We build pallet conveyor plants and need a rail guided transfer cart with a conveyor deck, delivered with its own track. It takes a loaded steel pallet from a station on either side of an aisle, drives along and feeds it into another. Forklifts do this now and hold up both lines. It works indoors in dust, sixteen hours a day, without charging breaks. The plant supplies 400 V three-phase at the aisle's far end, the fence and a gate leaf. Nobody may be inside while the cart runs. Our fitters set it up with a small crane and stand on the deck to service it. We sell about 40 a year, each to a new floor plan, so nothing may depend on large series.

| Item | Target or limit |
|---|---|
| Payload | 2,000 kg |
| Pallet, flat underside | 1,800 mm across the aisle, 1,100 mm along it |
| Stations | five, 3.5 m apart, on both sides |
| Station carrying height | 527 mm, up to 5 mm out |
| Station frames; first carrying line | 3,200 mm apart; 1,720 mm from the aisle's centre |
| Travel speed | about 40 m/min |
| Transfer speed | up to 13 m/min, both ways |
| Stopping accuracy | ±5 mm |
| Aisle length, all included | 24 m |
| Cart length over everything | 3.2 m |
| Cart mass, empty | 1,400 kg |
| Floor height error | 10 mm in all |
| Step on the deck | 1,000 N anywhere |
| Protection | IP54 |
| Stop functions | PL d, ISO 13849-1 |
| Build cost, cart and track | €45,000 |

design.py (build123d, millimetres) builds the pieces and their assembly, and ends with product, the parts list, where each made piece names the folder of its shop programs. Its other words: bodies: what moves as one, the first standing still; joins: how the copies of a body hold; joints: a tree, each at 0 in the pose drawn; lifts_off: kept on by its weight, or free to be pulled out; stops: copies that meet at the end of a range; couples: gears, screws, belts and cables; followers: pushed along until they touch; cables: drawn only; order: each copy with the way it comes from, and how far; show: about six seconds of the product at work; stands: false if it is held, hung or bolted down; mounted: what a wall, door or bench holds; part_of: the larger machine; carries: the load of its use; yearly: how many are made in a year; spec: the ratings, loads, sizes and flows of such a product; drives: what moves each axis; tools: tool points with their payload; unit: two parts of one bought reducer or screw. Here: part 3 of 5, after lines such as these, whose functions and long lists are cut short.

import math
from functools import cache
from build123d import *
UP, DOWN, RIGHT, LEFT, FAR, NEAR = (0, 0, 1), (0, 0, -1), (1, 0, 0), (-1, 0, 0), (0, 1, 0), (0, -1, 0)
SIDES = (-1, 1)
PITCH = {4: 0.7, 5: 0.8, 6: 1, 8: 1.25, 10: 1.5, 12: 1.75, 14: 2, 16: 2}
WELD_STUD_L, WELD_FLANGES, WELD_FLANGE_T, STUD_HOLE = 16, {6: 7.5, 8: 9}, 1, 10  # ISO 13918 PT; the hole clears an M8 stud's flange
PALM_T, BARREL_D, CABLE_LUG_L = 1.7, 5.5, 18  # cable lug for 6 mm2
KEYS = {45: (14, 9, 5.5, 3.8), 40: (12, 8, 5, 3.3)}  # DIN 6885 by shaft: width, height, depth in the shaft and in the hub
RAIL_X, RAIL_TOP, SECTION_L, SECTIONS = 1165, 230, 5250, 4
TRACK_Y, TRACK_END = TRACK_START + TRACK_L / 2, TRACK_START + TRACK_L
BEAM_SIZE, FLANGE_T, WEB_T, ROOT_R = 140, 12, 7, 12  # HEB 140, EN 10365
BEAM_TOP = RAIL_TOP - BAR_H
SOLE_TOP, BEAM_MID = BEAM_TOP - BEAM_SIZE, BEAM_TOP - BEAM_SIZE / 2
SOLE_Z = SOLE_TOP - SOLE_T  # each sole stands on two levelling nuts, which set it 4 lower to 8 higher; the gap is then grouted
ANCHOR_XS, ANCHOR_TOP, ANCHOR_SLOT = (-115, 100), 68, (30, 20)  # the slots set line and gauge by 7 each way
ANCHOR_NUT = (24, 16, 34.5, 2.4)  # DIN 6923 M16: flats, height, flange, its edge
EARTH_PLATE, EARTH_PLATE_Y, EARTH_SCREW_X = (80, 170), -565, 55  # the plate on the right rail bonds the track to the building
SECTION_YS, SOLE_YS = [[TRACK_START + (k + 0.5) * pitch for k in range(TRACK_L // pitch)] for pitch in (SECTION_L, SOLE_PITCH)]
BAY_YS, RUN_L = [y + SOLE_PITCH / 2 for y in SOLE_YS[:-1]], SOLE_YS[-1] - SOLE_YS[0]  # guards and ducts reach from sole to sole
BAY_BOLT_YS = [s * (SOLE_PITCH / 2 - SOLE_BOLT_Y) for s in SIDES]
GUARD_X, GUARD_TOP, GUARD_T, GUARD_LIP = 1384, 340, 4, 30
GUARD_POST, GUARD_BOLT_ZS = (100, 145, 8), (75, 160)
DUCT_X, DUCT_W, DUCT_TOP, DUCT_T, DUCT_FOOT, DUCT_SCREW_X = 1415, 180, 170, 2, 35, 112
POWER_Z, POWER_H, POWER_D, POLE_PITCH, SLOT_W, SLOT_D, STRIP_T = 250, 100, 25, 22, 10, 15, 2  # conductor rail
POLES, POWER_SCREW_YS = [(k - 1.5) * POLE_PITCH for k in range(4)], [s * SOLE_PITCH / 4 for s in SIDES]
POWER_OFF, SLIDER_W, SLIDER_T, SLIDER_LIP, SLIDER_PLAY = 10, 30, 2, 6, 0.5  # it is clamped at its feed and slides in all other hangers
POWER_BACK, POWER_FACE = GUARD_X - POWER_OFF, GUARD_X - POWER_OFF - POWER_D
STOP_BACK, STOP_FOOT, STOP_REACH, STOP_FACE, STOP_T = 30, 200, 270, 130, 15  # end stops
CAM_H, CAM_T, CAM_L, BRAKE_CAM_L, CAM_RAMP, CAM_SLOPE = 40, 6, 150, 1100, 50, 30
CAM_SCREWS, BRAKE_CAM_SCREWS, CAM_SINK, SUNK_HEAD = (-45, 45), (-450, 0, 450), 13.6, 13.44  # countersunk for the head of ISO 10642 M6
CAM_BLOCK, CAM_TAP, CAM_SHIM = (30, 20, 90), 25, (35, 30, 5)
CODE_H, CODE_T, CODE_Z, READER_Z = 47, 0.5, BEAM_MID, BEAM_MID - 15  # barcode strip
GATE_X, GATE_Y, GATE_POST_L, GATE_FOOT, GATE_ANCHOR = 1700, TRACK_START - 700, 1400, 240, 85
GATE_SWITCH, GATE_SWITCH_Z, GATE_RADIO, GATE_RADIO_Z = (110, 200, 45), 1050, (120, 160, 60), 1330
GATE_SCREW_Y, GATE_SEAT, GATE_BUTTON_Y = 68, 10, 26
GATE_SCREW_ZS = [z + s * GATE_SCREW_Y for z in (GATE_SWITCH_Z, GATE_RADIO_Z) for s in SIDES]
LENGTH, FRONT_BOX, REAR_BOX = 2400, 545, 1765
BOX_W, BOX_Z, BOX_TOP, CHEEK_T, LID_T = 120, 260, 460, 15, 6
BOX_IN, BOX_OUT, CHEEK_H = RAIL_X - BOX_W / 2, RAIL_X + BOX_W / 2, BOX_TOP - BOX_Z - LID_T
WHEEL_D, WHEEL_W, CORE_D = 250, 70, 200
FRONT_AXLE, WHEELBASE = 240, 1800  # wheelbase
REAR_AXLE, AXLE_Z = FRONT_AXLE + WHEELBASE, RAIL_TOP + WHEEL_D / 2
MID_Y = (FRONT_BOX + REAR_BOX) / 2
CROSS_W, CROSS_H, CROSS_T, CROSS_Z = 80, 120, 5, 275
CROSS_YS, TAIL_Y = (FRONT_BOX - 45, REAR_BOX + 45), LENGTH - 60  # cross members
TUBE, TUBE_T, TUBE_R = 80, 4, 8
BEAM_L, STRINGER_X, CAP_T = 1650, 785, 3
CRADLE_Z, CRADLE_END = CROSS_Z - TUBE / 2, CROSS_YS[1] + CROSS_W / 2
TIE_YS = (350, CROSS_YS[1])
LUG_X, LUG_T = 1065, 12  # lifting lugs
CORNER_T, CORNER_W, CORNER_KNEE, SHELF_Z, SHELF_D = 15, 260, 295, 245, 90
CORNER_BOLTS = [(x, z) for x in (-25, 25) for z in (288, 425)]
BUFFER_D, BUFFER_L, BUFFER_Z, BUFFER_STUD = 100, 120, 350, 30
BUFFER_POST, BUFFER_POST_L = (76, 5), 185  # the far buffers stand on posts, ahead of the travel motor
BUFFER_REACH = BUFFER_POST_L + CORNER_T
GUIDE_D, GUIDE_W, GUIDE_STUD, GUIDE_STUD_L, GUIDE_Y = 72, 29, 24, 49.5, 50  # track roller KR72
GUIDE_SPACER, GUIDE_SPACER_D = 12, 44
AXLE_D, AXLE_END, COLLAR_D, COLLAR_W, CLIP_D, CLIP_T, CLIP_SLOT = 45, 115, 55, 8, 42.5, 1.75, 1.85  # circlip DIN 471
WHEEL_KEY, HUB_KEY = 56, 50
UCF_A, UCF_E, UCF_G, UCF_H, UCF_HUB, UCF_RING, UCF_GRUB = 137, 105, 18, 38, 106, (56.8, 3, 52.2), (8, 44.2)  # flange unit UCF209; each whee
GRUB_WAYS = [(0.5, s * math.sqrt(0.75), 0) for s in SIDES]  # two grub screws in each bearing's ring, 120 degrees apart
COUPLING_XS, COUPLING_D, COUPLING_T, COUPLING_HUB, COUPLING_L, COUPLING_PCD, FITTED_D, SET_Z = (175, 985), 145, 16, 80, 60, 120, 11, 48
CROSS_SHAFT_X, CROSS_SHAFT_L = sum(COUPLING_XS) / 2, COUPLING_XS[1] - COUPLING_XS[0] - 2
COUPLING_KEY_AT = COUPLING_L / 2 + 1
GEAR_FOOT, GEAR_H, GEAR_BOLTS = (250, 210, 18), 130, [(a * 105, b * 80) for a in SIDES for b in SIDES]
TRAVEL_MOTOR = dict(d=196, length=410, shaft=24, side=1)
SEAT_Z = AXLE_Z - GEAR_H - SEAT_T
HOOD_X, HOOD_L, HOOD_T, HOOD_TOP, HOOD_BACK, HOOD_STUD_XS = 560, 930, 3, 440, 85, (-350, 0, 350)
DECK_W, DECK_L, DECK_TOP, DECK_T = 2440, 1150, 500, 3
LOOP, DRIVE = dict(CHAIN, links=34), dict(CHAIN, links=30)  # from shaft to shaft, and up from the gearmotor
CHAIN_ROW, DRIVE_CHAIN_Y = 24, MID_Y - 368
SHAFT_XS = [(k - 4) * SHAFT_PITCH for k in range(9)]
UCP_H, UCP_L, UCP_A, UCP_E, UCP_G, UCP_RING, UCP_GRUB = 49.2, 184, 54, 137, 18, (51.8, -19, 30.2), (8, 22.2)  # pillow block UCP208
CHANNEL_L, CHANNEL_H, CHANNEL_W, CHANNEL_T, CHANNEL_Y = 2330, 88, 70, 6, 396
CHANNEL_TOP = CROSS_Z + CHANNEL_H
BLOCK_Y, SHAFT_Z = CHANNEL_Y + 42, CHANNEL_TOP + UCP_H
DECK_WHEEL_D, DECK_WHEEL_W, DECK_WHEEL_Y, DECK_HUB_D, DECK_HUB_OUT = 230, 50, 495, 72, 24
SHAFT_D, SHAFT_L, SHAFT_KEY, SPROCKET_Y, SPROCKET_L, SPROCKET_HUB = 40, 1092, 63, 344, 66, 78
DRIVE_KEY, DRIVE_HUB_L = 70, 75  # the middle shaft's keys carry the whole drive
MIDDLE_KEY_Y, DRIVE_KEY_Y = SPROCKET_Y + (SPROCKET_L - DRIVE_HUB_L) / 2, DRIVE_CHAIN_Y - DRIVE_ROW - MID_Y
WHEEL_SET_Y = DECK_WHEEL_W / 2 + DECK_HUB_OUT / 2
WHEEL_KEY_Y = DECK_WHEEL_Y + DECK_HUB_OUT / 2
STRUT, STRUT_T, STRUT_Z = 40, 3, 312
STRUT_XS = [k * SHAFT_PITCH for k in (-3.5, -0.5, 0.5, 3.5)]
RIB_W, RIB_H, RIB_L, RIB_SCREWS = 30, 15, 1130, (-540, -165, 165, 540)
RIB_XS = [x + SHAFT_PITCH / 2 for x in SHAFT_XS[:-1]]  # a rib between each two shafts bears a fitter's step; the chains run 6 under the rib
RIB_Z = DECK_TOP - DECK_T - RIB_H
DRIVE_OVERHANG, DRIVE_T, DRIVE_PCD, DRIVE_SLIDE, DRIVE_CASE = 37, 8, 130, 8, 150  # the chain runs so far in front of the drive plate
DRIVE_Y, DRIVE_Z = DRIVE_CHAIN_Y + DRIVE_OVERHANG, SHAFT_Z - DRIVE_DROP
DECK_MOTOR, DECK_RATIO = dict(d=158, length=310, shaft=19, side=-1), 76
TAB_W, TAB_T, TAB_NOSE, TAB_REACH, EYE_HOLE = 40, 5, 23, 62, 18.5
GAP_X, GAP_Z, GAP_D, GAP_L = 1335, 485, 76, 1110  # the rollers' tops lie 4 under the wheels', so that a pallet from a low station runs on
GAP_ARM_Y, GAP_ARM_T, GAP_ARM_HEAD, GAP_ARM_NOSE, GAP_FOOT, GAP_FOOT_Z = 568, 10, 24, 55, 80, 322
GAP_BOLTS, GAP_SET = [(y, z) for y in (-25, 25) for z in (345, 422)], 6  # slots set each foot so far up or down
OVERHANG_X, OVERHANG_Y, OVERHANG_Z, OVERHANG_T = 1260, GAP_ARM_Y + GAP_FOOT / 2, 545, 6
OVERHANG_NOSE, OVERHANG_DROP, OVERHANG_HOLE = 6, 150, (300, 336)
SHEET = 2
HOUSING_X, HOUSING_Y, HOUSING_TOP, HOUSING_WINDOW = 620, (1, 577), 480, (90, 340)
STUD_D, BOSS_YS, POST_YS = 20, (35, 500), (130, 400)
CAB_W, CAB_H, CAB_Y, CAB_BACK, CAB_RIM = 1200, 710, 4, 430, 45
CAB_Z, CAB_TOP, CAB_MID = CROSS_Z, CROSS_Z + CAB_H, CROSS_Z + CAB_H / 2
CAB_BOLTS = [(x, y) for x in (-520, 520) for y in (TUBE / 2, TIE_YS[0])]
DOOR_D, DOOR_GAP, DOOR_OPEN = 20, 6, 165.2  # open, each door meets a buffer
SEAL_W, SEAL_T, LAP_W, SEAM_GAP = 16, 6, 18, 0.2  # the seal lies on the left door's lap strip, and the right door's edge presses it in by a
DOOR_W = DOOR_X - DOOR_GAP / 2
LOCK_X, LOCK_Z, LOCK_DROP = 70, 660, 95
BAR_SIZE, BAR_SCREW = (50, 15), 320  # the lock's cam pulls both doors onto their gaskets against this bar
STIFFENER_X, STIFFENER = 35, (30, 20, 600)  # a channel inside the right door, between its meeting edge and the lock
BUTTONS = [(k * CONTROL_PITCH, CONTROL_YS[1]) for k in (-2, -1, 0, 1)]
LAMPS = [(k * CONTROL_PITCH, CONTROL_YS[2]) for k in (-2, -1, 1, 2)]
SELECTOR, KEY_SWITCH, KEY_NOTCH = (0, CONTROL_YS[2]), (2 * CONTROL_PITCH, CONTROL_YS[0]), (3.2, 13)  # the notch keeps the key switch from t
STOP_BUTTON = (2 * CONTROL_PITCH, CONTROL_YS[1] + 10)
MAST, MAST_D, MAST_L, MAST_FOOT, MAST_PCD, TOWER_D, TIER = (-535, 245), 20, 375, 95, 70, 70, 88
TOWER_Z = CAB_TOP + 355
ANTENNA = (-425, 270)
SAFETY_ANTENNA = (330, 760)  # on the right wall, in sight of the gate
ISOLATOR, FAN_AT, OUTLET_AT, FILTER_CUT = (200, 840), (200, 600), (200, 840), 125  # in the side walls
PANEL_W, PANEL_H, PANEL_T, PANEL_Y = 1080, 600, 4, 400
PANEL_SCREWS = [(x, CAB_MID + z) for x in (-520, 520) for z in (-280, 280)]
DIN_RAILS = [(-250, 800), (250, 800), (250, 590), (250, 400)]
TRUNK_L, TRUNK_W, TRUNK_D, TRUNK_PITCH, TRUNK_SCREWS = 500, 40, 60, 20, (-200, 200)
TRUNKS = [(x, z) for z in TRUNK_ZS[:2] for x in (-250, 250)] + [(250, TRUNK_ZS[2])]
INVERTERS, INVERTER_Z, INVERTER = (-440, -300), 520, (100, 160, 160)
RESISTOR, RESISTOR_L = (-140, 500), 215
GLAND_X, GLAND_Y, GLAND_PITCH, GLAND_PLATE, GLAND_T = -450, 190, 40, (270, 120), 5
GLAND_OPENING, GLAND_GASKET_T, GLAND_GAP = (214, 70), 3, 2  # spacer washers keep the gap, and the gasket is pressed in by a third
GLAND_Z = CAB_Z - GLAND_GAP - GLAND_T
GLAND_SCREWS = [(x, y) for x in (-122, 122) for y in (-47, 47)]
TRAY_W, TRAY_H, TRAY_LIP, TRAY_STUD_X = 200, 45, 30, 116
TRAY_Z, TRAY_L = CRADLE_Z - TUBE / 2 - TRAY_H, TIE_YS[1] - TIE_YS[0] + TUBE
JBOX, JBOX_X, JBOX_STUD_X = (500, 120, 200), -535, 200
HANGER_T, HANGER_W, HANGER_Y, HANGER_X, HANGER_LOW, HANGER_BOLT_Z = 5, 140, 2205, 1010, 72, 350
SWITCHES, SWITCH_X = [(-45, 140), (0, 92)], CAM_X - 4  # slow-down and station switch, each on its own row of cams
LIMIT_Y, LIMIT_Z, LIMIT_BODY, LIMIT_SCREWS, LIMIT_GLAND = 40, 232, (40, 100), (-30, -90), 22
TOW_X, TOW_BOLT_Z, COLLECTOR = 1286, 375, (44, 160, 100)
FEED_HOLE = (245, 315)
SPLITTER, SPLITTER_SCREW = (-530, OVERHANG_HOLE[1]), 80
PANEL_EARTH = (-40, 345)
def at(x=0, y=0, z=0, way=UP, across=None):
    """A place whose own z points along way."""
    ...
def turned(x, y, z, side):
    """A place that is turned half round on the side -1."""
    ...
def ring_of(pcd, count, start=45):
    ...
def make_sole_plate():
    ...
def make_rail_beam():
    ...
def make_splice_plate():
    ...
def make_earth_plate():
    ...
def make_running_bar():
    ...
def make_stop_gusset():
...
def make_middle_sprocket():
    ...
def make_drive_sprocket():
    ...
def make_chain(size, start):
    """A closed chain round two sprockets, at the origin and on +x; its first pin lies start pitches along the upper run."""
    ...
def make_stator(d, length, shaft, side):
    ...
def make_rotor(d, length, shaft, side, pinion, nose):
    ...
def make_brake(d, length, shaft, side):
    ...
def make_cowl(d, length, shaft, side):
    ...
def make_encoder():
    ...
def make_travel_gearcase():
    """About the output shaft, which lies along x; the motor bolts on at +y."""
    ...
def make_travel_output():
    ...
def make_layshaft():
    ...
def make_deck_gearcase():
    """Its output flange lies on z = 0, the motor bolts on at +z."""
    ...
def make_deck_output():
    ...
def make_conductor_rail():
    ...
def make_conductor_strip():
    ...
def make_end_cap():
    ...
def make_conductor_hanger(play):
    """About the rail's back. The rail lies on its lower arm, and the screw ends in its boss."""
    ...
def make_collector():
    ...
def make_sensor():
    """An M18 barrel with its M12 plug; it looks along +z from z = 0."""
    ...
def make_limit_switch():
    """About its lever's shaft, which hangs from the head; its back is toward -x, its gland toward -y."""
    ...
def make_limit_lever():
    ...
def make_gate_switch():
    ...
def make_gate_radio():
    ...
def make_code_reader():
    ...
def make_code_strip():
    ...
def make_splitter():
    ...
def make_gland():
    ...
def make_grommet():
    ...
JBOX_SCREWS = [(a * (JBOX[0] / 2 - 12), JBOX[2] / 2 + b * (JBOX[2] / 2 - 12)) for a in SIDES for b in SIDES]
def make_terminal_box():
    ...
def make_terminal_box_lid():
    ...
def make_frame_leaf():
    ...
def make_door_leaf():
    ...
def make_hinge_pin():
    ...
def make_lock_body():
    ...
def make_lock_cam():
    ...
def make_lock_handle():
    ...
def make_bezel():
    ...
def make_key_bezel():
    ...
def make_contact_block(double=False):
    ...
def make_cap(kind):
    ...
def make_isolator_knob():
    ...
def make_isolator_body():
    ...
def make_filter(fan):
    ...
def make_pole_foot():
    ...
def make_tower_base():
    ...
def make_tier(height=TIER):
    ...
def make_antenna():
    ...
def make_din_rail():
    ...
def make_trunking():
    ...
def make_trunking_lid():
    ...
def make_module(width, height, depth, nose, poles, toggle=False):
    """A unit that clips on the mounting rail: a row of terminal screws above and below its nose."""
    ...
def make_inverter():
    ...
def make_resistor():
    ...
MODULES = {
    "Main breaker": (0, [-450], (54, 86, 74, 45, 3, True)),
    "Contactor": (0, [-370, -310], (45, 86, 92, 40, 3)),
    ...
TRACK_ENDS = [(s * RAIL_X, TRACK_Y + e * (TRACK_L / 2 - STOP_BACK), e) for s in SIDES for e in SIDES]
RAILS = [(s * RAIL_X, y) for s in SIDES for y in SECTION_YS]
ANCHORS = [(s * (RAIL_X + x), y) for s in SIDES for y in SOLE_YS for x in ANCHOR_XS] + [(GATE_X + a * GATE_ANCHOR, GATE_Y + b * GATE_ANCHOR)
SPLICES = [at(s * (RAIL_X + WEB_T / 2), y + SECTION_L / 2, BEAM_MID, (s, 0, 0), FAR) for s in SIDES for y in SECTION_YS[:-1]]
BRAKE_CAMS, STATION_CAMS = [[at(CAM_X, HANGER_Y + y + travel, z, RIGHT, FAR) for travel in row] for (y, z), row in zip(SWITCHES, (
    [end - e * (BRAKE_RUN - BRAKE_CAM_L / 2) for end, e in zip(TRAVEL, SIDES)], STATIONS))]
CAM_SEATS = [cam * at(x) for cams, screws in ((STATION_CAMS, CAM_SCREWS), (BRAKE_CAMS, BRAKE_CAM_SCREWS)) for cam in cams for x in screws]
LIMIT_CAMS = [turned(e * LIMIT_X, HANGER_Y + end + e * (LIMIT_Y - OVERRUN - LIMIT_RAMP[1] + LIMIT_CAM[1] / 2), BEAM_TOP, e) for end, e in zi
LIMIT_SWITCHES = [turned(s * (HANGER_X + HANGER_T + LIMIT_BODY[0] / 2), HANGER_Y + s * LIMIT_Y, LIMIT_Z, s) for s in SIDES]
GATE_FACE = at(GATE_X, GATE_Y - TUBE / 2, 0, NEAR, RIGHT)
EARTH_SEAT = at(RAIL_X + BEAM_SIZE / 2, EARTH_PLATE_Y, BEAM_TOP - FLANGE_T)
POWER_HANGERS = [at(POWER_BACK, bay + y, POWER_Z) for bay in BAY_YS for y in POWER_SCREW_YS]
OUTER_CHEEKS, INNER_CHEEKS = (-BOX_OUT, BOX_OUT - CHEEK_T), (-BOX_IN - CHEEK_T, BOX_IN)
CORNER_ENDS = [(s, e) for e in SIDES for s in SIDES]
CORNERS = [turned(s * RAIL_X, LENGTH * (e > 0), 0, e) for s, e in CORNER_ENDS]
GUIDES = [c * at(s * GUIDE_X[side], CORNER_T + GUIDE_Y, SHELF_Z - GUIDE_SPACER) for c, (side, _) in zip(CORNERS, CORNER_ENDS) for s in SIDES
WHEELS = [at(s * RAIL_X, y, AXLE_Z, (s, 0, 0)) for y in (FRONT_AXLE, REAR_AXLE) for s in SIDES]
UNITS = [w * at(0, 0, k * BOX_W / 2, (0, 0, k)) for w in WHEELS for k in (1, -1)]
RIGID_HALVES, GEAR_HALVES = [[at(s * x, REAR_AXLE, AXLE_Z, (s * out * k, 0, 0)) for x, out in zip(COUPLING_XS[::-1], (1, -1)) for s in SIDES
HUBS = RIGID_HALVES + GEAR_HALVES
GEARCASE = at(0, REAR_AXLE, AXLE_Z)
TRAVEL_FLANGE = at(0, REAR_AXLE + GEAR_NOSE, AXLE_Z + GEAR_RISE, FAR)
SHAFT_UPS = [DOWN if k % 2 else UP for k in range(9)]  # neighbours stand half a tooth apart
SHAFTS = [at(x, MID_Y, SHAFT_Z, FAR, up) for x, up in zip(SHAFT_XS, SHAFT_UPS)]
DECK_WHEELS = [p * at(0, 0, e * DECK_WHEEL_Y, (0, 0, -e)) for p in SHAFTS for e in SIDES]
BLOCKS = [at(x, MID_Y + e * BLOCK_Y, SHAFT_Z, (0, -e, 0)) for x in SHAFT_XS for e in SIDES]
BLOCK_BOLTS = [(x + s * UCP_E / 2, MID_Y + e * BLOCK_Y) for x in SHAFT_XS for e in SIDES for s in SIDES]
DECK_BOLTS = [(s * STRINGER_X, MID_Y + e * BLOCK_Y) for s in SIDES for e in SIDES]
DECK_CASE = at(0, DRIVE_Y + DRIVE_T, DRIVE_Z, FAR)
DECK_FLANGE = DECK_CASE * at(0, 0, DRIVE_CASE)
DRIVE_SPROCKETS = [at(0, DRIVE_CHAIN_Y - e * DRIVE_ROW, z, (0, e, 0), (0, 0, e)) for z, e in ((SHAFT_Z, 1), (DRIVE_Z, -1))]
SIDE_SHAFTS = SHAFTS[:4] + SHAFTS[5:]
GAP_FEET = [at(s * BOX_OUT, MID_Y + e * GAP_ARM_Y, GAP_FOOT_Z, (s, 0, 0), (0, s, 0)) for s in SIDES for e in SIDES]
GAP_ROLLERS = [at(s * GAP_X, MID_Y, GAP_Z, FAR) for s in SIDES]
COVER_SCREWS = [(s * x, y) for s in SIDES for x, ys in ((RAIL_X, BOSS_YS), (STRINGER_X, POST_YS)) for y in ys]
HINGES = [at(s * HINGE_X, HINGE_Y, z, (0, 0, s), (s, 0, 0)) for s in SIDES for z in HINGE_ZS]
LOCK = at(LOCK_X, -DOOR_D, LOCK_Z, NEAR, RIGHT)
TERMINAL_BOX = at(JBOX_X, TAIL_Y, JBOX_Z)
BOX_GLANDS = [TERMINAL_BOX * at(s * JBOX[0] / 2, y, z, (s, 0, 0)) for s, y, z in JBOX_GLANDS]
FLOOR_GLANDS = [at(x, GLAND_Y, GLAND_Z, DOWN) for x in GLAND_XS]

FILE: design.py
GUARD_STUDS = [at(s * HOOD_X + x, CROSS_YS[1], CROSS_Z + CROSS_H) for s in SIDES for x in HOOD_STUD_XS]
BOX_STUDS = [TERMINAL_BOX * at(s * JBOX_STUD_X) for s in SIDES]
TRAY_STUDS = [at(GLAND_X + s * TRAY_STUD_X, y, TRAY_Z + TRAY_H, DOWN) for y in TIE_YS for s in SIDES]
# Earth studs, masked against paint, each with its lug along its own x: three on the cabinet's floor, its back, the cross member, both doors, the track.
EARTHS = [at(0, 330, CAB_Z + SHEET), *[at(s * 470, 70, CAB_Z + SHEET, UP, FAR) for s in SIDES], at(300, CAB_BACK, 470, FAR, DOWN), at(200, CROSS_YS[0], CROSS_Z + CROSS_H),
          *[at(s * 540, SHEET - DOOR_D, 400, FAR) for s in SIDES], at(GUARD_X + 90, SOLE_YS[-1], SOLE_TOP, UP, FAR)]
EARTH_LUGS = [*[stud * at(0, 0, WELD_FLANGE_T) for stud in EARTHS], at(PANEL_EARTH[0], PANEL_Y, PANEL_EARTH[1], NEAR, RIGHT), EARTH_SEAT * at(EARTH_SCREW_X, 0, FLANGE_T, UP, FAR)]
EYES = [(x, MID_Y, DECK_TOP - DECK_T - 1) for x in LOAD_XS]
OVERHANG_TABS = [at(s * OVERHANG_X, MID_Y + e * (OVERHANG_Y + OVERHANG_T / 2), OVERHANG_Z, (0, -s, 0), (s, 0, 0)) for s in SIDES for e in SIDES]
RECEIVERS, EMITTERS = [[at(s * OVERHANG_X, MID_Y + e * (OVERHANG_Y - OVERHANG_NOSE), OVERHANG_Z, (0, -e, 0)) for s in SIDES] for e in SIDES]


def upright(x, y, z):
    """A place on a face that looks toward -y, its own y up."""
    return at(x, y, z, NEAR, RIGHT)


def on_roof(points, lift=0):
    return [at(x, y, CAB_TOP + lift) for x, y in points]


def key_seat(d, z):
    return at(d / 2 - KEYS[d][2], 0, z, RIGHT)


def set_seat(d, z):
    """Where a set screw's top lies when its tip bears on the key."""
    return at(d / 2 - KEYS[d][2] + KEYS[d][1] + 12, 0, z, RIGHT)


def grub_seats(rings, bore, grub):
    """Where the tops of the rings' grub screws lie when their tips bear on the shaft."""
    d, z = grub
    return [ring * at(0, 0, z, way) * at(0, 0, bore / 2 + d) for ring in rings for way in GRUB_WAYS]


def copies(shape, places):
    return [place * shape for place in places]


def on_rail(name):
    rail, xs, sizes = MODULES[name]
    return copies(make_module(*sizes), [upright(x, PANEL_Y, DIN_RAILS[rail][1]) for x in xs])


if __name__ == "__main__":
    set_screw, gland, sensor = make_set_screw(), make_gland(), make_sensor()
    assembly = Compound(children=[
        *copies(make_sole_plate(), [turned(s * RAIL_X, y, SOLE_Z, s) for s in SIDES for y in SOLE_YS]),  # Sole plate
        *copies(make_anchor(), [at(x, y) for x, y in ANCHORS]),  # Floor anchor
        *copies(make_anchor_nut(), [at(x, y, SOLE_Z, DOWN) for x, y in ANCHORS]),  # Levelling nut
        *copies(make_anchor_nut(), [at(x, y, SOLE_TOP) for x, y in ANCHORS]),  # Anchor nut
        *copies(make_rail_beam(), [at(x, y, BEAM_MID) for x, y in RAILS]),  # Rail beam
        *copies(make_splice_plate(), SPLICES),  # Splice plate
        EARTH_SEAT * make_earth_plate(),  # Earth plate-1
        *copies(make_running_bar(), [at(x, y, BEAM_TOP) for x, y in RAILS]),  # Running bar
        *copies(make_stop_gusset(), [at(x + e * STOP_T / 2, y, RAIL_TOP, (-e, 0, 0), (0, -e, 0)) for x, y, e in TRACK_ENDS]),  # Stop gusset
        *copies(make_stop_face(), [at(x, y - e * STOP_REACH, BUFFER_Z, (0, -e, 0)) for x, y, e in TRACK_ENDS]),  # Stop face
        *copies(make_switch_cam(), STATION_CAMS),  # Switch cam
        *copies(make_limit_cam(), LIMIT_CAMS),  # Limit cam
        *copies(make_braking_cam(), BRAKE_CAMS),  # Braking cam

        *copies(make_cam_block(), [p * at(0, 0, CAM_T + CAM_SHIM[2]) for p in CAM_SEATS]),  # Cam block
        *copies(make_cam_shim(), [p * at(0, 0, CAM_T) for p in CAM_SEATS]),  # Cam shim
        *copies(make_countersunk_screw(), [p * at(0, 0, (CAM_SINK - SUNK_HEAD) / 2, DOWN) for p in CAM_SEATS]),  # Cam screw
        at(GATE_X, GATE_Y, SOLE_Z) * make_gate_foot(),  # Gate foot-1
        at(GATE_X, GATE_Y, SOLE_TOP + GATE_POST_L / 2, NEAR) * make_gate_post(),  # Gate post-1
        GATE_FACE * at(0, GATE_SWITCH_Z) * make_gate_switch(),  # Gate switch-1
        GATE_FACE * at(0, GATE_SWITCH_Z + GATE_BUTTON_Y, GATE_SWITCH[2] - 2) * make_cap("stop"),  # Gate stop button-1
        GATE_FACE * at(0, GATE_SWITCH_Z - GATE_BUTTON_Y, GATE_SWITCH[2] - 2) * make_cap("button"),  # Gate reset button-1
        GATE_FACE * at(0, GATE_RADIO_Z) * make_gate_radio(),  # Gate radio-1
        *copies(make_button_screw(6, 16), [GATE_FACE * at(0, z, GATE_SEAT) for z in GATE_SCREW_ZS]),  # Gate screw
        at(WEB_T / 2 - RAIL_X, TRACK_Y, CODE_Z) * make_code_strip(),  # Barcode strip-1
        *copies(make_track_duct(), [at(-DUCT_X, y, SOLE_TOP) for y in BAY_YS]),  # Track duct
        *copies(make_hex_bolt(8, 12, 18), [at(s * DUCT_SCREW_X - DUCT_X, bay + y, SOLE_TOP + DUCT_T) for bay in BAY_YS for y in BAY_BOLT_YS for s in SIDES]),  # Duct bolt
        *copies(make_guard_post(), [at(GUARD_X - GUARD_POST[2], y, SOLE_TOP, RIGHT, FAR) for y in SOLE_YS]),  # Guard post
        *copies(make_conductor_guard(), [at(GUARD_X, y, SOLE_TOP) for y in BAY_YS]),  # Conductor guard
        *copies(make_hex_bolt(8, 12, 18), [at(GUARD_X + GUARD_T, bay + y, z, RIGHT) for bay in BAY_YS for y in BAY_BOLT_YS for z in GUARD_BOLT_ZS]),  # Guard bolt
        at(POWER_BACK, TRACK_Y, POWER_Z) * make_conductor_rail(),  # Conductor rail-1
        *copies(make_conductor_strip(), [at(POWER_FACE + SLOT_D, TRACK_Y, POWER_Z + z) for z in POLES]),  # Conductor strip
        at(POWER_BACK, SOLE_YS[0], POWER_Z) * make_end_cap(),  # Conductor end cap-1
        *copies(make_conductor_hanger(SLIDER_PLAY), POWER_HANGERS[:-1]),  # Sliding hanger
        POWER_HANGERS[-1] * make_conductor_hanger(0),  # Fixed hanger-1
        *copies(make_button_screw(6, 12), [p * at(POWER_OFF + GUARD_T, way=RIGHT) for p in POWER_HANGERS]),  # Conductor screw

        *copies(make_side_member(), [turned(s * BOX_OUT, MID_Y, BOX_Z, s) for s in SIDES]),  # Side member
        *copies(make_front_cheek(), [at(x, FRONT_AXLE, AXLE_Z, RIGHT, FAR) for x in (*OUTER_CHEEKS, *INNER_CHEEKS)]),  # Front cheek
        *copies(make_rear_outer_cheek(), [at(x, REAR_AXLE, AXLE_Z, RIGHT, FAR) for x in OUTER_CHEEKS]),  # Rear outer cheek
        *copies(make_rear_inner_cheek(), [at(x, REAR_AXLE, AXLE_Z, RIGHT, FAR) for x in INNER_CHEEKS]),  # Rear inner cheek
        *copies(make_bulkhead(), [upright(s * RAIL_X, y, BOX_Z) for y in (FRONT_BOX, REAR_BOX + CHEEK_T) for s in SIDES]),  # Bulkhead
        *copies(make_box_cap(), [upright(s * RAIL_X, y, BOX_Z) for y in (CHEEK_T, LENGTH) for s in SIDES]),  # Box cap
        *copies(make_front_box_top(), [at(s * RAIL_X, FRONT_AXLE, BOX_TOP - LID_T) for s in SIDES]),  # Front box top
        *copies(make_rear_box_top(), [at(s * RAIL_X, REAR_AXLE, BOX_TOP - LID_T) for s in SIDES]),  # Rear box top
        *copies(make_cross_member(), [*[at(0, y, CROSS_Z + CROSS_H / 2) for y in CROSS_YS], at(0, TAIL_Y, BOX_Z + CROSS_H / 2)]),  # Cross member
        *copies(make_stringer(), [at(s * STRINGER_X, (CRADLE_END + TUBE) / 2, CRADLE_Z, UP, FAR) for s in SIDES]),  # Stringer
        *copies(make_cradle_tie(), [at(0, y, CRADLE_Z) for y in TIE_YS]),  # Cradle tie
        at(0, TUBE / 2, CRADLE_Z) * make_front_beam(),  # Front beam-1
        *copies(make_beam_cap(), [*[at(s * BEAM_L / 2, TUBE / 2, CRADLE_Z, (s, 0, 0)) for s in SIDES], *[at(s * STRINGER_X, CRADLE_END, CRADLE_Z, FAR) for s in SIDES], at(GATE_X, GATE_Y, SOLE_TOP + GATE_POST_L)]),  # Beam cap
        *copies(make_deck_sleeve(), [at(x, y, CRADLE_Z) for x, y in DECK_BOLTS]),  # Deck sleeve
        *copies(make_cabinet_sleeve(), [at(x, y, CRADLE_Z) for x, y in CAB_BOLTS]),  # Cabinet sleeve
        *copies(make_lifting_lug(), [at(s * LUG_X - LUG_T / 2, y, CROSS_Z + CROSS_H, RIGHT, FAR) for y in CROSS_YS for s in SIDES]),  # Lifting lug
        at(0, REAR_AXLE, SEAT_Z) * make_gearbox_seat(),  # Gearbox seat-1
        *copies(make_cover_boss(), [at(s * RAIL_X, y, BOX_TOP) for s in SIDES for y in BOSS_YS]),  # Cover boss
        *copies(make_cover_post(), [at(s * STRINGER_X, y, CROSS_Z) for s in SIDES for y in POST_YS]),  # Cover post
        *copies(make_weld_stud(8), GUARD_STUDS + BOX_STUDS + TRAY_STUDS),  # Chassis stud
        *copies(make_weld_stud(6), EARTHS),  # Earth stud
        *copies(make_cable_lug(), EARTH_LUGS),  # Earth lug
        *copies(make_lock_nut(6), [lug * at(0, 0, PALM_T) for lug in EARTH_LUGS[:-1]]),  # Earth nut

        *copies(make_corner_plate(), [c * upright(0, CORNER_T, SHELF_Z) for c in CORNERS]),  # Corner plate
        *copies(make_left_corner_shelf(), [c * at(0, CORNER_T, SHELF_Z) for c in CORNERS[::2]]),  # Left corner shelf
        *copies(make_right_corner_shelf(), [c * at(0, CORNER_T, SHELF_Z) for c in CORNERS[1::2]]),  # Right corner shelf
        *copies(make_hex_bolt(12, 30, 26), [c * at(x, CORNER_T, z, FAR) for c in CORNERS for x, z in CORNER_BOLTS]),  # Corner bolt
        *copies(make_buffer_post(), [c * at(0, CORNER_T, BUFFER_Z, FAR) for c in CORNERS[2:]]),  # Buffer post
        *copies(make_buffer_seat(), [c * at(0, CORNER_T + BUFFER_POST_L, BUFFER_Z, FAR) for c in CORNERS[2:]]),  # Buffer seat
        *copies(make_buffer(), [c * at(0, CORNER_T + BUFFER_REACH * (e > 0), BUFFER_Z, FAR) for c, (_, e) in zip(CORNERS, CORNER_ENDS)]),  # Buffer
        *copies(make_guide_spacer(), GUIDES),  # Guide spacer
        *copies(make_guide_stud(), GUIDES),  # Guide roller stud
        *copies(make_guide_roller(), GUIDES),  # Guide roller
        *copies(make_nut(GUIDE_STUD, 36, 19), [g * at(0, 0, GUIDE_SPACER + CORNER_T) for g in GUIDES]),  # Guide roller nut

        *copies(make_idler_axle(), WHEELS[:2]),  # Idler axle
        *copies(make_drive_axle(), WHEELS[2:]),  # Drive axle
        *copies(make_key(AXLE_D, WHEEL_KEY), [w * key_seat(AXLE_D, 0) for w in WHEELS]),  # Wheel key
        *copies(make_wheel_core(), WHEELS),  # Wheel core
        *copies(make_tyre(), WHEELS),  # Tyre
        *copies(make_circlip(), [w * at(0, 0, WHEEL_W / 2 + 0.05) for w in WHEELS]),  # Wheel circlip
        *copies(make_flange_unit(), UNITS),  # Flange unit housing
        *copies(make_inner_ring(AXLE_D, UCF_RING, UCF_GRUB), UNITS),  # Flange unit inner ring
        *copies(make_set_screw(8, 8), grub_seats(UNITS, AXLE_D, UCF_GRUB)),  # Flange unit grub screw
        *copies(make_hex_bolt(14, 35), [u * at(a * UCF_E / 2, b * UCF_E / 2, UCF_G) for u in UNITS for a in SIDES for b in SIDES]),  # Flange unit bolt
        *copies(make_rigid_half(), RIGID_HALVES),  # Coupling hub
        *copies(make_gear_hub(), GEAR_HALVES),  # Coupling gear hub
        *copies(make_coupling_sleeve(), GEAR_HALVES),  # Coupling sleeve
        *copies(make_key(AXLE_D, HUB_KEY), [h * key_seat(AXLE_D, COUPLING_KEY_AT) for h in HUBS]),  # Coupling key
        *copies(set_screw, [h * set_seat(AXLE_D, SET_Z) for h in HUBS]),  # Coupling set screw
        *copies(make_fitted_bolt(), [h * at(x, y, COUPLING_T) for h in GEAR_HALVES for x, y in ring_of(COUPLING_PCD, 4)]),  # Coupling bolt
        *copies(make_lock_nut(10), [h * at(x, y, COUPLING_T) for h in RIGID_HALVES for x, y in ring_of(COUPLING_PCD, 4)]),  # Coupling nut
        *copies(make_cross_shaft(), [at(s * CROSS_SHAFT_X, REAR_AXLE, AXLE_Z, RIGHT) for s in SIDES]),  # Cross shaft
        GEARCASE * at(way=RIGHT) * make_travel_output(),  # Travel output shaft-1
        GEARCASE * make_travel_gearcase(),  # Travel gearcase-1
        GEARCASE * at(way=FAR) * make_layshaft(),  # Travel layshaft-1
        TRAVEL_FLANGE * make_stator(**TRAVEL_MOTOR),  # Travel stator-1
        TRAVEL_FLANGE * make_rotor(**TRAVEL_MOTOR, pinion=48, nose=45),  # Travel rotor-1
        TRAVEL_FLANGE * make_brake(**TRAVEL_MOTOR),  # Travel brake-1
        TRAVEL_FLANGE * make_encoder(),  # Travel encoder-1
        TRAVEL_FLANGE * make_cowl(**TRAVEL_MOTOR),  # Travel fan cowl-1
        *copies(make_hex_bolt(12, 50), [GEARCASE * at(x, y, GEAR_FOOT[2] - GEAR_H) for x, y in GEAR_BOLTS]),  # Gearbox bolt
        *copies(make_lock_nut(12), [at(x, REAR_AXLE + y, SEAT_Z, DOWN) for x, y in GEAR_BOLTS]),  # Gearbox nut
        *copies(make_shaft_guard(), [at(s * HOOD_X, CROSS_YS[1], CROSS_Z + CROSS_H) for s in SIDES]),  # Shaft guard
        *copies(make_lock_nut(8), [stud * at(0, 0, HOOD_T) for stud in GUARD_STUDS]),  # Shaft guard nut

        *copies(make_deck_channel(), [turned(0, MID_Y + e * CHANNEL_Y, CROSS_Z, e) for e in SIDES]),  # Deck channel
        *copies(make_deck_strut(), [at(x, MID_Y, STRUT_Z, UP, FAR) for x in STRUT_XS]),  # Deck strut
        *copies(make_deck_post(), [at(x, MID_Y + e * BLOCK_Y, (CHANNEL_TOP + RIB_Z) / 2, (0, -e, 0)) for x in RIB_XS for e in SIDES]),  # Deck post
        *copies(make_deck_rib(), [at(x, MID_Y, RIB_Z + RIB_H / 2, UP, FAR) for x in RIB_XS]),  # Deck rib
        *copies(make_sensor_tab(), LOAD_TABS),  # Sensor tab
        *copies(make_overhang_tab(), OVERHANG_TABS),  # Overhang tab
        upright(0, DRIVE_Y + DRIVE_T, DRIVE_Z) * make_drive_plate(),  # Drive plate-1
        *copies(make_hex_bolt(12, 110), [at(x, y, CROSS_Z - TUBE, DOWN) for x, y in DECK_BOLTS]),  # Deck bolt
        *copies(make_lock_nut(12), [at(x, y, CROSS_Z + CHANNEL_T) for x, y in DECK_BOLTS]),  # Deck nut
        *copies(make_deck_shaft(), SIDE_SHAFTS),  # Deck shaft
        SHAFTS[4] * make_middle_shaft(),  # Middle shaft-1
        *copies(make_deck_wheel(), DECK_WHEELS),  # Deck wheel
        *copies(make_key(SHAFT_D, SHAFT_KEY), [w * key_seat(SHAFT_D, DECK_WHEEL_Y - WHEEL_KEY_Y) for w in DECK_WHEELS]),  # Deck wheel key
        *copies(set_screw, [w * set_seat(SHAFT_D, -WHEEL_SET_Y) for w in DECK_WHEELS]),  # Deck wheel set screw
        *copies(make_pillow_block(), BLOCKS),  # Pillow block housing
        *copies(make_inner_ring(SHAFT_D, UCP_RING, UCP_GRUB), BLOCKS),  # Pillow block inner ring
        *copies(make_set_screw(8, 8), grub_seats(BLOCKS, SHAFT_D, UCP_GRUB)),  # Pillow block grub screw
        *copies(make_hex_bolt(14, 45, 30), [at(x, y, CHANNEL_TOP + UCP_G) for x, y in BLOCK_BOLTS]),  # Pillow block bolt
        *copies(make_lock_nut(14), [at(x, y, CHANNEL_TOP - CHANNEL_T, DOWN) for x, y in BLOCK_BOLTS]),  # Pillow block nut
        *copies(make_double_sprocket(), [p * at(0, 0, SPROCKET_Y) for p in SIDE_SHAFTS]),  # Double sprocket
        *copies(make_key(SHAFT_D, SHAFT_KEY), [p * key_seat(SHAFT_D, SPROCKET_Y) for p in SIDE_SHAFTS]),  # Sprocket key
        *copies(set_screw, [p * set_seat(SHAFT_D, SPROCKET_Y) for p in SIDE_SHAFTS]),  # Sprocket set screw
        SHAFTS[4] * at(0, 0, SPROCKET_Y) * make_middle_sprocket(),  # Middle sprocket-1
        *copies(make_drive_sprocket(), DRIVE_SPROCKETS),  # Drive sprocket
        *copies(make_key(SHAFT_D, DRIVE_KEY), [SHAFTS[4] * key_seat(SHAFT_D, MIDDLE_KEY_Y), *[p * key_seat(SHAFT_D, 0) for p in DRIVE_SPROCKETS]]),  # Drive key
        *copies(set_screw, [SHAFTS[4] * set_seat(SHAFT_D, SPROCKET_Y), *[p * set_seat(SHAFT_D, 0) for p in DRIVE_SPROCKETS]]),  # Drive set screw
        *copies(make_chain(LOOP, 0), [at(x, MID_Y + SPROCKET_Y + up[2] * CHAIN_ROW, SHAFT_Z, (0, -up[2], 0), RIGHT) for x, up in zip(SHAFT_XS[:-1], SHAFT_UPS)]),  # Deck chain
        at(0, DRIVE_CHAIN_Y, SHAFT_Z, FAR, DOWN) * make_chain(DRIVE, 0.75),  # Drive chain-1
        DECK_CASE * make_deck_gearcase(),  # Deck gearcase-1
        DECK_CASE * at(across=LEFT) * make_deck_output(),  # Deck output shaft-1
        DECK_FLANGE * make_stator(**DECK_MOTOR),  # Deck stator-1
        DECK_FLANGE * make_rotor(**DECK_MOTOR, pinion=26, nose=60),  # Deck rotor-1
        DECK_FLANGE * make_brake(**DECK_MOTOR),  # Deck brake-1
        DECK_FLANGE * make_cowl(**DECK_MOTOR),  # Deck fan cowl-1
        *copies(make_hex_bolt(10, 25, 22), [DECK_CASE * at(x, y, -DRIVE_T, DOWN) for x, y in ring_of(DRIVE_PCD, 4)]),  # Deck drive bolt
        *copies(sensor, [at(*eye) for eye in EYES]),  # Photocell
        *copies(make_nut(18, 24, 4), [tab * at(0, 0, TAB_T * (way == UP), way) for way in (DOWN, UP) for tab in LOAD_TABS]),  # Photocell nut
        *copies(sensor, RECEIVERS),  # Barrier receiver
        *copies(sensor, EMITTERS),  # Barrier emitter
        *copies(make_nut(18, 24, 4), [eye * at(0, 0, -OVERHANG_NOSE - OVERHANG_T * (way == DOWN), way) for way in (UP, DOWN) for eye in RECEIVERS + EMITTERS]),  # Barrier nut
        at(SPLITTER[0], MID_Y - CHANNEL_Y, SPLITTER[1], FAR, RIGHT) * make_splitter(),  # Sensor splitter-1
        *copies(make_button_screw(5, 10), [at(SPLITTER[0] + s * SPLITTER_SCREW, MID_Y - CHANNEL_Y + 4, SPLITTER[1], FAR) for s in SIDES]),  # Splitter screw
        at(0, MID_Y, DECK_TOP) * make_deck_plate(),  # Deck plate-1
        *copies(make_button_screw(6, 12), [at(x, MID_Y + y, DECK_TOP) for x in RIB_XS for y in RIB_SCREWS]),  # Deck plate screw

        *copies(make_bracket_foot(), GAP_FEET),  # Bracket foot
        *copies(make_bracket_arm(), [at(s * GAP_X, MID_Y + e * GAP_ARM_Y, GAP_Z, (0, -s, 0), (s, 0, 0)) for s in SIDES for e in SIDES]),  # Bracket arm
        *copies(make_hex_bolt(10, 20, 22), [p * at(y, z - GAP_FOOT_Z, GAP_ARM_T) for p in GAP_FEET for y, z in GAP_BOLTS]),  # Bracket bolt
        *copies(make_gap_roller(), GAP_ROLLERS),  # Gap roller
        *copies(make_gap_axle(), GAP_ROLLERS),  # Gap roller axle

        *copies(make_sensor_hanger(), [turned(s * BOX_IN, HANGER_Y, 0, s) for s in SIDES]),  # Sensor hanger
        *copies(make_hex_bolt(8, 16), [at(s * (BOX_IN - HANGER_T), HANGER_Y + e * 45, HANGER_BOLT_Z, (-s, 0, 0)) for s in SIDES for e in SIDES]),  # Hanger bolt
        *copies(sensor, [at(SWITCH_X, HANGER_Y + y, z, RIGHT) for y, z in SWITCHES]),  # Proximity switch
        *copies(make_limit_switch(), LIMIT_SWITCHES),  # Limit switch
        *copies(make_limit_lever(), LIMIT_SWITCHES),  # Limit lever
        *copies(make_button_screw(5, 12), [p * at(-LIMIT_BODY[0] / 2 - HANGER_T, y, 0, LEFT) for p in LIMIT_SWITCHES for y in LIMIT_SCREWS]),  # Limit switch screw
        *copies(make_nut(18, 24, 4), [at(x, HANGER_Y + y, z, way) for x, way in ((HANGER_X, LEFT), (HANGER_X + HANGER_T, RIGHT)) for y, z in SWITCHES]),  # Switch nut
        turned(-HANGER_X - HANGER_T, HANGER_Y, READER_Z, -1) * make_code_reader(),  # Barcode reader-1
        *copies(make_button_screw(5, 16), [at(-HANGER_X, HANGER_Y + e * 35, READER_Z, RIGHT) for e in SIDES]),  # Reader screw
        at(BOX_OUT, MID_Y) * make_tow_arm(),  # Tow arm-1
        *copies(make_hex_bolt(8, 16), [at(BOX_OUT + HANGER_T, MID_Y + e * 45, TOW_BOLT_Z, RIGHT) for e in SIDES]),  # Tow arm bolt
        at(TOW_X, MID_Y, POWER_Z) * make_collector(),  # Current collector-1
        *copies(make_hex_bolt(8, 25), [at(TOW_X - HANGER_T, MID_Y + e * 45, POWER_Z, LEFT) for e in SIDES]),  # Collector bolt
        *copies(make_grommet(), [*[at(s * BOX_OUT, MID_Y + e * OVERHANG_HOLE[0], OVERHANG_HOLE[1], (s, 0, 0)) for s in SIDES for e in SIDES], at(BOX_OUT, MID_Y + FEED_HOLE[0], FEED_HOLE[1], RIGHT)]),  # Grommet
        at(GLAND_X, sum(TIE_YS) / 2, TRAY_Z + TRAY_H, DOWN) * make_cable_tray(),  # Cable tray-1
        *copies(make_lock_nut(8), [stud * at(0, 0, SHEET) for stud in TRAY_STUDS]),  # Tray nut
        TERMINAL_BOX * make_terminal_box(),  # Terminal box-1
        TERMINAL_BOX * at(0, JBOX[1] / 2) * make_terminal_box_lid(),  # Terminal box lid-1
        *copies(make_button_screw(5, 10), [TERMINAL_BOX * at(x, JBOX[1] / 2 + 2, z, FAR) for x, z in JBOX_SCREWS]),  # Lid screw
        *copies(make_lock_nut(8), [stud * at(0, 0, 1.5) for stud in BOX_STUDS]),  # Terminal box nut
        *copies(gland, FLOOR_GLANDS + BOX_GLANDS),  # Cable gland
        *copies(make_nut(20, 26, 6), [g * at(0, 0, -t, DOWN) for glands, t in ((FLOOR_GLANDS, GLAND_T), (BOX_GLANDS, 1.5)) for g in glands]),  # Gland nut
        at(-HOUSING_X, 0, HOUSING_TOP) * make_left_housing(),  # Left housing-1
        at(HOUSING_X, 0, HOUSING_TOP) * make_right_housing(),  # Right housing-1
        *copies(make_button_screw(6, 12), [at(x, y, HOUSING_TOP) for x, y in COVER_SCREWS]),  # Housing screw

        at(0, 0, CAB_Z) * make_cabinet_pan(),  # Cabinet pan-1
        at(0, 0, CAB_Z) * make_cabinet_shell(),  # Cabinet shell-1
        upright(0, CAB_Y + SHEET, CAB_MID) * make_cabinet_frame(),  # Cabinet frame-1
        *copies(make_panel_spacer(), [upright(x, CAB_BACK - SHEET, z) for x, z in PANEL_SCREWS]),  # Panel spacer
        *copies(make_hex_bolt(10, 100), [at(x, y, CAB_Z - TUBE, DOWN) for x, y in CAB_BOLTS]),  # Cabinet bolt
        *copies(make_lock_nut(10), [at(x, y, CAB_Z + SHEET) for x, y in CAB_BOLTS]),  # Cabinet nut
        upright(0, CAB_Y + SHEET + BAR_SIZE[1], CAB_MID) * make_centre_bar(),  # Centre bar-1
        *copies(make_button_screw(5, 8), [upright(a * 12, CAB_Y, CAB_MID + b * BAR_SCREW) for a in SIDES for b in SIDES]),  # Centre bar screw
        upright(0, CAB_Y, CAB_MID) * make_door_gasket(),  # Door gasket-1
        *copies(make_frame_leaf(), HINGES),  # Hinge frame leaf
        *copies(make_door_leaf(), HINGES),  # Hinge door leaf
        *copies(make_hinge_pin(), [at(*hinge_place.position) for hinge_place in HINGES]),  # Hinge pin
        upright(-(DOOR_W + DOOR_GAP) / 2, -DOOR_D, CAB_MID) * make_left_door(),  # Left door-1
        upright((DOOR_W + DOOR_GAP) / 2, -DOOR_D, CAB_MID) * make_right_door(),  # Right door-1

        at(STIFFENER_X, SHEET - DOOR_D, CAB_MID, FAR, RIGHT) * make_door_stiffener(),  # Door stiffener-1
        upright((LAP_W - DOOR_GAP) / 2, 0, CAB_MID) * make_lap_strip(),  # Lap strip-1
        upright((SEAL_W - DOOR_GAP) / 2, -SHEET, CAB_MID) * make_door_seal(),  # Door seal-1
        LOCK * make_lock_body(),  # Lock body-1
        LOCK * make_lock_handle(),  # Lock handle-1
        LOCK * make_lock_cam(),  # Lock cam-1
        LOCK * at(0, 0, -SHEET, DOWN) * make_nut(22, 27, 5),  # Lock nut-1
        LOCK * at(0, -LOCK_DROP, -SHEET, DOWN) * make_button_screw(5, 8),  # Lock screw-1
        at(GLAND_X, GLAND_Y, GLAND_Z) * make_gland_plate(),  # Gland plate-1
        at(GLAND_X, GLAND_Y, GLAND_Z + GLAND_T) * make_gland_gasket(),  # Gland gasket-1
        *copies(make_ring(5.3, 10, 0, GLAND_GAP), [at(GLAND_X + x, GLAND_Y + y, GLAND_Z + GLAND_T) for x, y in GLAND_SCREWS]),  # Gland plate washer
        *copies(make_button_screw(5, 10), [at(GLAND_X + x, GLAND_Y + y, CAB_Z + SHEET) for x, y in GLAND_SCREWS]),  # Gland plate screw
        *copies(make_bezel(), on_roof(BUTTONS)),  # Button bezel
        *copies(make_bezel(), on_roof(LAMPS)),  # Lamp bezel
        *copies(make_bezel(), on_roof([SELECTOR])),  # Selector bezel
        *copies(make_key_bezel(), on_roof([KEY_SWITCH])),  # Key switch bezel
        *copies(make_bezel(), on_roof([STOP_BUTTON])),  # Stop bezel
        *copies(make_contact_block(), on_roof(BUTTONS, -SHEET)),  # Button contact block
        *copies(make_contact_block(), on_roof(LAMPS, -SHEET)),  # Lamp contact block
        *copies(make_contact_block(), on_roof([SELECTOR], -SHEET)),  # Selector contact block
        *copies(make_contact_block(double=True), on_roof([KEY_SWITCH], -SHEET)),  # Key switch contact block
        *copies(make_contact_block(), on_roof([STOP_BUTTON], -SHEET)),  # Stop contact block
        *copies(make_cap("button"), on_roof(BUTTONS[:1], 4)),  # Reset button
        *copies(make_cap("button"), on_roof(BUTTONS[1:], 4)),  # Jog button
        *copies(make_cap("lamp"), on_roof(LAMPS[:2], 4)),  # Status lamp
        *copies(make_cap("lamp"), on_roof(LAMPS[2:3], 4)),  # Power lamp
        *copies(make_cap("lamp"), on_roof(LAMPS[3:], 4)),  # Fault lamp
        *copies(make_cap("selector"), on_roof([SELECTOR], 4)),  # Selector knob
        *copies(make_cap("key"), on_roof([KEY_SWITCH], 4)),  # Service key
        *copies(make_cap("stop"), on_roof([STOP_BUTTON], 4)),  # Stop button
        at(*MAST, CAB_TOP) * make_pole_foot(),  # Stack light foot-1
        at(*MAST, CAB_TOP + 5) * make_ring(MAST_D - 4, MAST_D, 0, MAST_L),  # Stack light pole-1
        at(*MAST, TOWER_Z) * make_tower_base(),  # Stack light base-1
        at(*MAST, TOWER_Z + TIER) * make_tier(),  # Stack light buzzer-1
        at(*MAST, TOWER_Z + 2 * TIER) * make_tier(),  # Green lamp-1
        at(*MAST, TOWER_Z + 3 * TIER) * make_tier(),  # Amber lamp-1
        at(*MAST, TOWER_Z + 4 * TIER) * make_tier(10),  # Stack light cap-1
        *copies(make_button_screw(5, 12), [at(MAST[0] + x, MAST[1] + y, CAB_TOP - SHEET, DOWN) for x, y in ring_of(MAST_PCD, 4)]),  # Stack light screw
        at(*ANTENNA, CAB_TOP) * make_antenna(),  # Antenna-1
        at(*ANTENNA, CAB_TOP - SHEET, DOWN) * make_nut(12, 17, 4),  # Antenna nut-1
        at(CAB_W / 2, *SAFETY_ANTENNA, RIGHT) * make_antenna(),  # Safety antenna-1
        at(CAB_W / 2 - SHEET, *SAFETY_ANTENNA, LEFT) * make_nut(12, 17, 4),  # Antenna nut-2
        at(-CAB_W / 2, *ISOLATOR, LEFT) * make_isolator_knob(),  # Isolator knob-1
        at(SHEET - CAB_W / 2, *ISOLATOR, LEFT) * make_isolator_body(),  # Isolator body-1
        at(-CAB_W / 2, *FAN_AT, LEFT) * make_filter(True),  # Filter fan-1
        at(CAB_W / 2, *OUTLET_AT, RIGHT) * make_filter(False),  # Outlet filter-1

        upright(0, PANEL_Y + PANEL_T, CAB_MID) * make_back_plate(),  # Back plate-1
        *copies(make_hex_bolt(8, 16), [upright(x, PANEL_Y, z) for x, z in PANEL_SCREWS]),  # Back plate bolt
        *copies(make_din_rail(), [upright(x, PANEL_Y, z) for x, z in DIN_RAILS]),  # Mounting rail
        *copies(make_trunking(), [upright(x, PANEL_Y, z) for x, z in TRUNKS]),  # Wire duct
        *copies(make_trunking_lid(), [upright(x, PANEL_Y - TRUNK_D, z) for x, z in TRUNKS]),  # Wire duct lid
        upright(INVERTERS[0], PANEL_Y, INVERTER_Z) * make_inverter(),  # Travel inverter-1
        upright(INVERTERS[1], PANEL_Y, INVERTER_Z) * make_inverter(),  # Deck inverter-1
        upright(RESISTOR[0], PANEL_Y, RESISTOR[1]) * make_resistor(),  # Braking resistor-1
        *copies(make_button_screw(4, 8), [upright(x, PANEL_Y - t, z) for points, t in ((DIN_POINTS, 1), (TRUNK_POINTS, 2), (INVERTER_POINTS, 3), (RESISTOR_POINTS, 2)) for x, z in points]),  # Panel screw
        *copies(make_button_screw(6, 16), [at(PANEL_EARTH[0], PANEL_Y + PANEL_T, PANEL_EARTH[1], FAR), EARTH_LUGS[-1] * at(0, 0, PALM_T)]),  # Earth screw
        *on_rail("Main breaker"),  # Main breaker
        *on_rail("Contactor"),  # Contactor
        *on_rail("Motor breaker"),  # Motor breaker
        *on_rail("Power supply"),  # Power supply
        *on_rail("PLC"),  # PLC
        *on_rail("IO module"),  # IO module
        *on_rail("SSI module"),  # SSI module
        *on_rail("Safety relay"),  # Safety relay
        *on_rail("Wireless client"),  # Wireless client
        *on_rail("Control breaker"),  # Control breaker
        *on_rail("Brake relay"),  # Brake relay
        *on_rail("Safety radio"),  # Safety radio
        *on_rail("Power terminals"),  # Power terminals
        *on_rail("Signal terminals"),  # Signal terminals
    ])


# ---------------------------------------------------------------- pieces

ORANGE, GREY, BLACK, ZINC = "#cf7410 paint", "#aeb6b4 paint", "black paint", "zinc steel"
RAIL_GREY, MOTOR_BLUE, LIGHT_PLASTIC, DARK_PLASTIC = "#a9b0b4 paint", "#27465a paint", "light grey plastic", "dark grey plastic"
S235, DC01, GALVANISED, C45 = "mild steel S235", "steel DC01", "galvanised steel DX51D", "steel C45"


def made(material, finish, *names):
    return {name: {"folder": name.lower().replace(" ", "_"), "material": material, "finish": finish} for name in names}


def standard(size, *names, **more):
    return {name: {"bought": size, **more} for name in names}


def unit(sold_as, *parts):
    """A bought unit's parts, each (name, material, finish, grams, threads...)."""
    return {name: {"bought": sold_as, "material": material, "finish": finish, "grams": grams, **({"threads": list(threads)} if threads else {})}
            for name, material, finish, grams, *threads in parts}


def male(d, z0, z1, pitch=None):
    return {"male": True, "d": d, "pitch": pitch or PITCH[d], "from": [0, 0, z0], "to": [0, 0, z1]}


def female(d, start, way, depth, pitch=None):
    return {"male": False, "d": d, "pitch": pitch or PITCH[d], "from": list(start), "to": [s + depth * w for s, w in zip(start, way)]}


def fine_nut(name, d, pitch, height, grams, material="steel", finish=ZINC):
    return unit(f"hexagon locknut M{d} x {pitch}", (name, material, finish, grams, female(d, (0, 0, 0), UP, height, pitch)))


def flange_bolt(name, d, length, grams, finish=ZINC, flange="plain"):
    return unit(f"hexagon bolt with a {flange} flange M{d} x {length}, class 8.8", (name, "steel, class 8.8", finish, grams, male(d, 0, -length)))


def weld_stud(name, d, grams):
    return unit(f"weld stud M{d} x {WELD_STUD_L}, ISO 13918 PT, steel 4.8, copper plated", (name, S235, "copper plated steel", grams, male(d, 2, WELD_STUD_L)))


def grub_holes(bore, ring, grub):
    return [female(grub[0], (ring[0] / 2 * x, ring[0] / 2 * y, grub[1]), (-x, -y, 0), (ring[0] - bore) / 2) for x, y, _ in GRUB_WAYS]


def parallel_key(name, d, length):
    width, height = KEYS[d][:2]
    return unit(f"parallel key DIN6885 A {width} x {height} x {length}, steel C45", (name, C45, "bright steel", round(width * height * length / 135)))


def control(sold_as, kind, *heads):
    """A 22 mm control unit: its bezel, the block that screws on from inside, and heads (name, colour)."""
    return unit(sold_as, (f"{kind} bezel", "zinc", "chrome", 30, male(22, 0, -16, 1.5)), (f"{kind} contact block", "PA6", DARK_PLASTIC, 30, female(22, (0, 0, 0), DOWN, 15, 1.5)),
                *[(name, "PC", colour, 8) for name, colour in heads])


PIECES = {
    **made(S235, RAIL_GREY, "Sole plate", "Running bar", "Splice plate", "Earth plate", "Cam block", "Limit cam", "Guard post"),
    **made(S235, ORANGE, "Stop gusset", "Stop face", "Side member", "Front cheek", "Rear outer cheek", "Rear inner cheek", "Bulkhead", "Box cap", "Front box top", "Rear box top",
           "Cross member", "Stringer", "Cradle tie", "Front beam", "Beam cap", "Deck sleeve", "Cabinet sleeve",
           "Lifting lug", "Gearbox seat", "Cover boss", "Cover post", "Corner plate", "Left corner shelf", "Right corner shelf", "Buffer post", "Buffer seat", "Gate post", "Gate foot"),
    **made(S235, GREY, "Deck channel", "Deck strut", "Deck post", "Sensor tab", "Drive plate", "Panel spacer"),
    **made("steel S355", GREY, "Deck rib"),  # it carries a fitter
    **made(S235, BLACK, "Bracket foot", "Bracket arm", "Overhang tab"),
    **made(S235, ZINC, "Sensor hanger", "Tow arm", "Centre bar", "Gland plate", "Switch cam", "Braking cam"),
    **made(DC01, GREY, "Left housing", "Right housing", "Cabinet pan", "Cabinet shell", "Cabinet frame", "Shaft guard"),
    **made(DC01, "#8e9c98 paint", "Left door", "Right door", "Lap strip"),
    **made(DC01, RAIL_GREY, "Track duct"),
    **made(S235, "#5d6866 paint", "Conductor guard"),
    **made(GALVANISED, ZINC, "Back plate", "Cable tray"),
    **made("aluminium 5052-H32", "aluminium", "Deck plate"),
    **made("foam", "black foam", "Door gasket", "Door seal", "Gland gasket"),
    **made(C45, "blackened steel", "Idler axle", "Drive axle", "Cross shaft"),
    **made("quenched and tempered steel 42CrMo4", ZINC, "Deck shaft", "Middle shaft"),
    **made("free-cutting steel 11SMnPb30", ZINC, "Guide spacer"),
    **made(DC01, "#8e9c98 paint", "Door stiffener"),
    **made("cast iron", ZINC, "Deck wheel"),

    # Through bolts and studs take nylon-insert nuts; screws in tapped metal and all set screws go in with medium thread locker.
    **standard("ISO4017 M8x16", "Hanger bolt", "Tow arm bolt", "Back plate bolt"), **standard("ISO4017 M8x25", "Collector bolt"),
    **standard("ISO4017 M10x100", "Cabinet bolt"), **standard("ISO4017 M12x50", "Gearbox bolt"), **standard("ISO4017 M12x110", "Deck bolt"), **standard("ISO4017 M14x35", "Flange unit bolt"),
    **standard("ISO7040 M6", "Earth nut"), **standard("ISO7040 M8", "Shaft guard nut", "Terminal box nut", "Tray nut"), **standard("ISO7040 M10", "Coupling nut", "Cabinet nut"),
    **standard("ISO7040 M12", "Deck nut", "Gearbox nut"), **standard("ISO7040 M14", "Pillow block nut"),
    **standard("ISO7380 M4x8", "Panel screw"), **standard("ISO7380 M5x8", "Centre bar screw", "Lock screw"),
    **standard("ISO7380 M5x10", "Splitter screw", "Lid screw", "Gland plate screw"), **standard("ISO7380 M5x12", "Stack light screw", "Limit switch screw"), **standard("ISO7380 M5x16", "Reader screw"),
    **standard("ISO7380 M6x12", "Deck plate screw", "Housing screw", "Conductor screw"), **standard("ISO7380 M6x16", "Earth screw", "Gate screw"), **standard("ISO10642 M6x25", "Cam screw"),
    **unit("slotted steel shims 35 x 30, slot 9, leaves of 0.25 to 2, a pack of 5 mm", ("Cam shim", "stainless steel 304", "stainless steel", 34)),
    **weld_stud("Chassis stud", 8, 5.3), **weld_stud("Earth stud", 6, 3),
    **unit("crimp cable lug 6 mm2, hole 6.4", ("Earth lug", "copper, tinned", "tin", 2)),
    **unit("spacer washer 5.3 x 10 x 2, steel", ("Gland plate washer", "steel", ZINC, 1)),
    **standard("ISO4026 M8x12", "Coupling set screw", "Deck wheel set screw", "Sprocket set screw", "Drive set screw"),
    **standard("ISO4026 M8x8", "Flange unit grub screw", "Pillow block grub screw"),
    **unit("bonded anchor stud M16 x 200, class 8.8", ("Floor anchor", "steel, class 8.8", ZINC, 107, male(16, 0, ANCHOR_TOP))),  # the mass of what stands above the floor
    **unit("flange nut M16, class 8, DIN 6923", *[(name, "steel, class 8", ZINC, 52, female(16, (0, 0, 0), UP, ANCHOR_NUT[1])) for name in ("Levelling nut", "Anchor nut")]),
    **unit("fitted bolt DIN 609 M10 x 50, shank 11, class 8.8", ("Coupling bolt", "steel, class 8.8", "blackened steel", 46, male(10, 1 - 2 * COUPLING_T, -50))),
    **flange_bolt("Corner bolt", 12, 30, 48, ORANGE), **flange_bolt("Pillow block bolt", 14, 45, 85), **flange_bolt("Deck drive bolt", 10, 25, 30),
    **flange_bolt("Bracket bolt", 10, 20, 27), **flange_bolt("Duct bolt", 8, 12, 13),
    **flange_bolt("Guard bolt", 8, 12, 13, flange="serrated"),  # on bare lands, they earth each guard to the track at both ends
    **parallel_key("Wheel key", AXLE_D, WHEEL_KEY), **parallel_key("Coupling key", AXLE_D, HUB_KEY), **parallel_key("Drive key", SHAFT_D, DRIVE_KEY),
    **parallel_key("Deck wheel key", SHAFT_D, SHAFT_KEY), **parallel_key("Sprocket key", SHAFT_D, SHAFT_KEY),
    **fine_nut("Guide roller nut", 24, 1.5, 19, 100), **fine_nut("Photocell nut", 18, 1, 4, 8), **fine_nut("Switch nut", 18, 1, 4, 8), **fine_nut("Lock nut", 22, 1.5, 5, 10),
    **fine_nut("Barrier nut", 18, 1, 4, 8), **fine_nut("Antenna nut", 12, 1, 4, 4), **fine_nut("Gland nut", 20, 1.5, 6, 2, "PA6", LIGHT_PLASTIC),
    "Wheel circlip": {"bought": "shaft circlip DIN 471 45 x 1.75, groove 42.5 x 1.85", "material": "spring steel", "finish": "blackened steel", "grams": 7, "flexible": True},
    **unit("rolled steel beam HEB 140, EN 10365, S235JR, 5,250 long", ("Rail beam", S235, RAIL_GREY, 177000)),
    **unit("gear coupling, rigid half, flange 145, bore 45 H7 with keyway, 1,900 N m", ("Coupling hub", C45, "blackened steel", 3000, female(8, (COUPLING_HUB / 2, 0, SET_Z), LEFT, 13))),
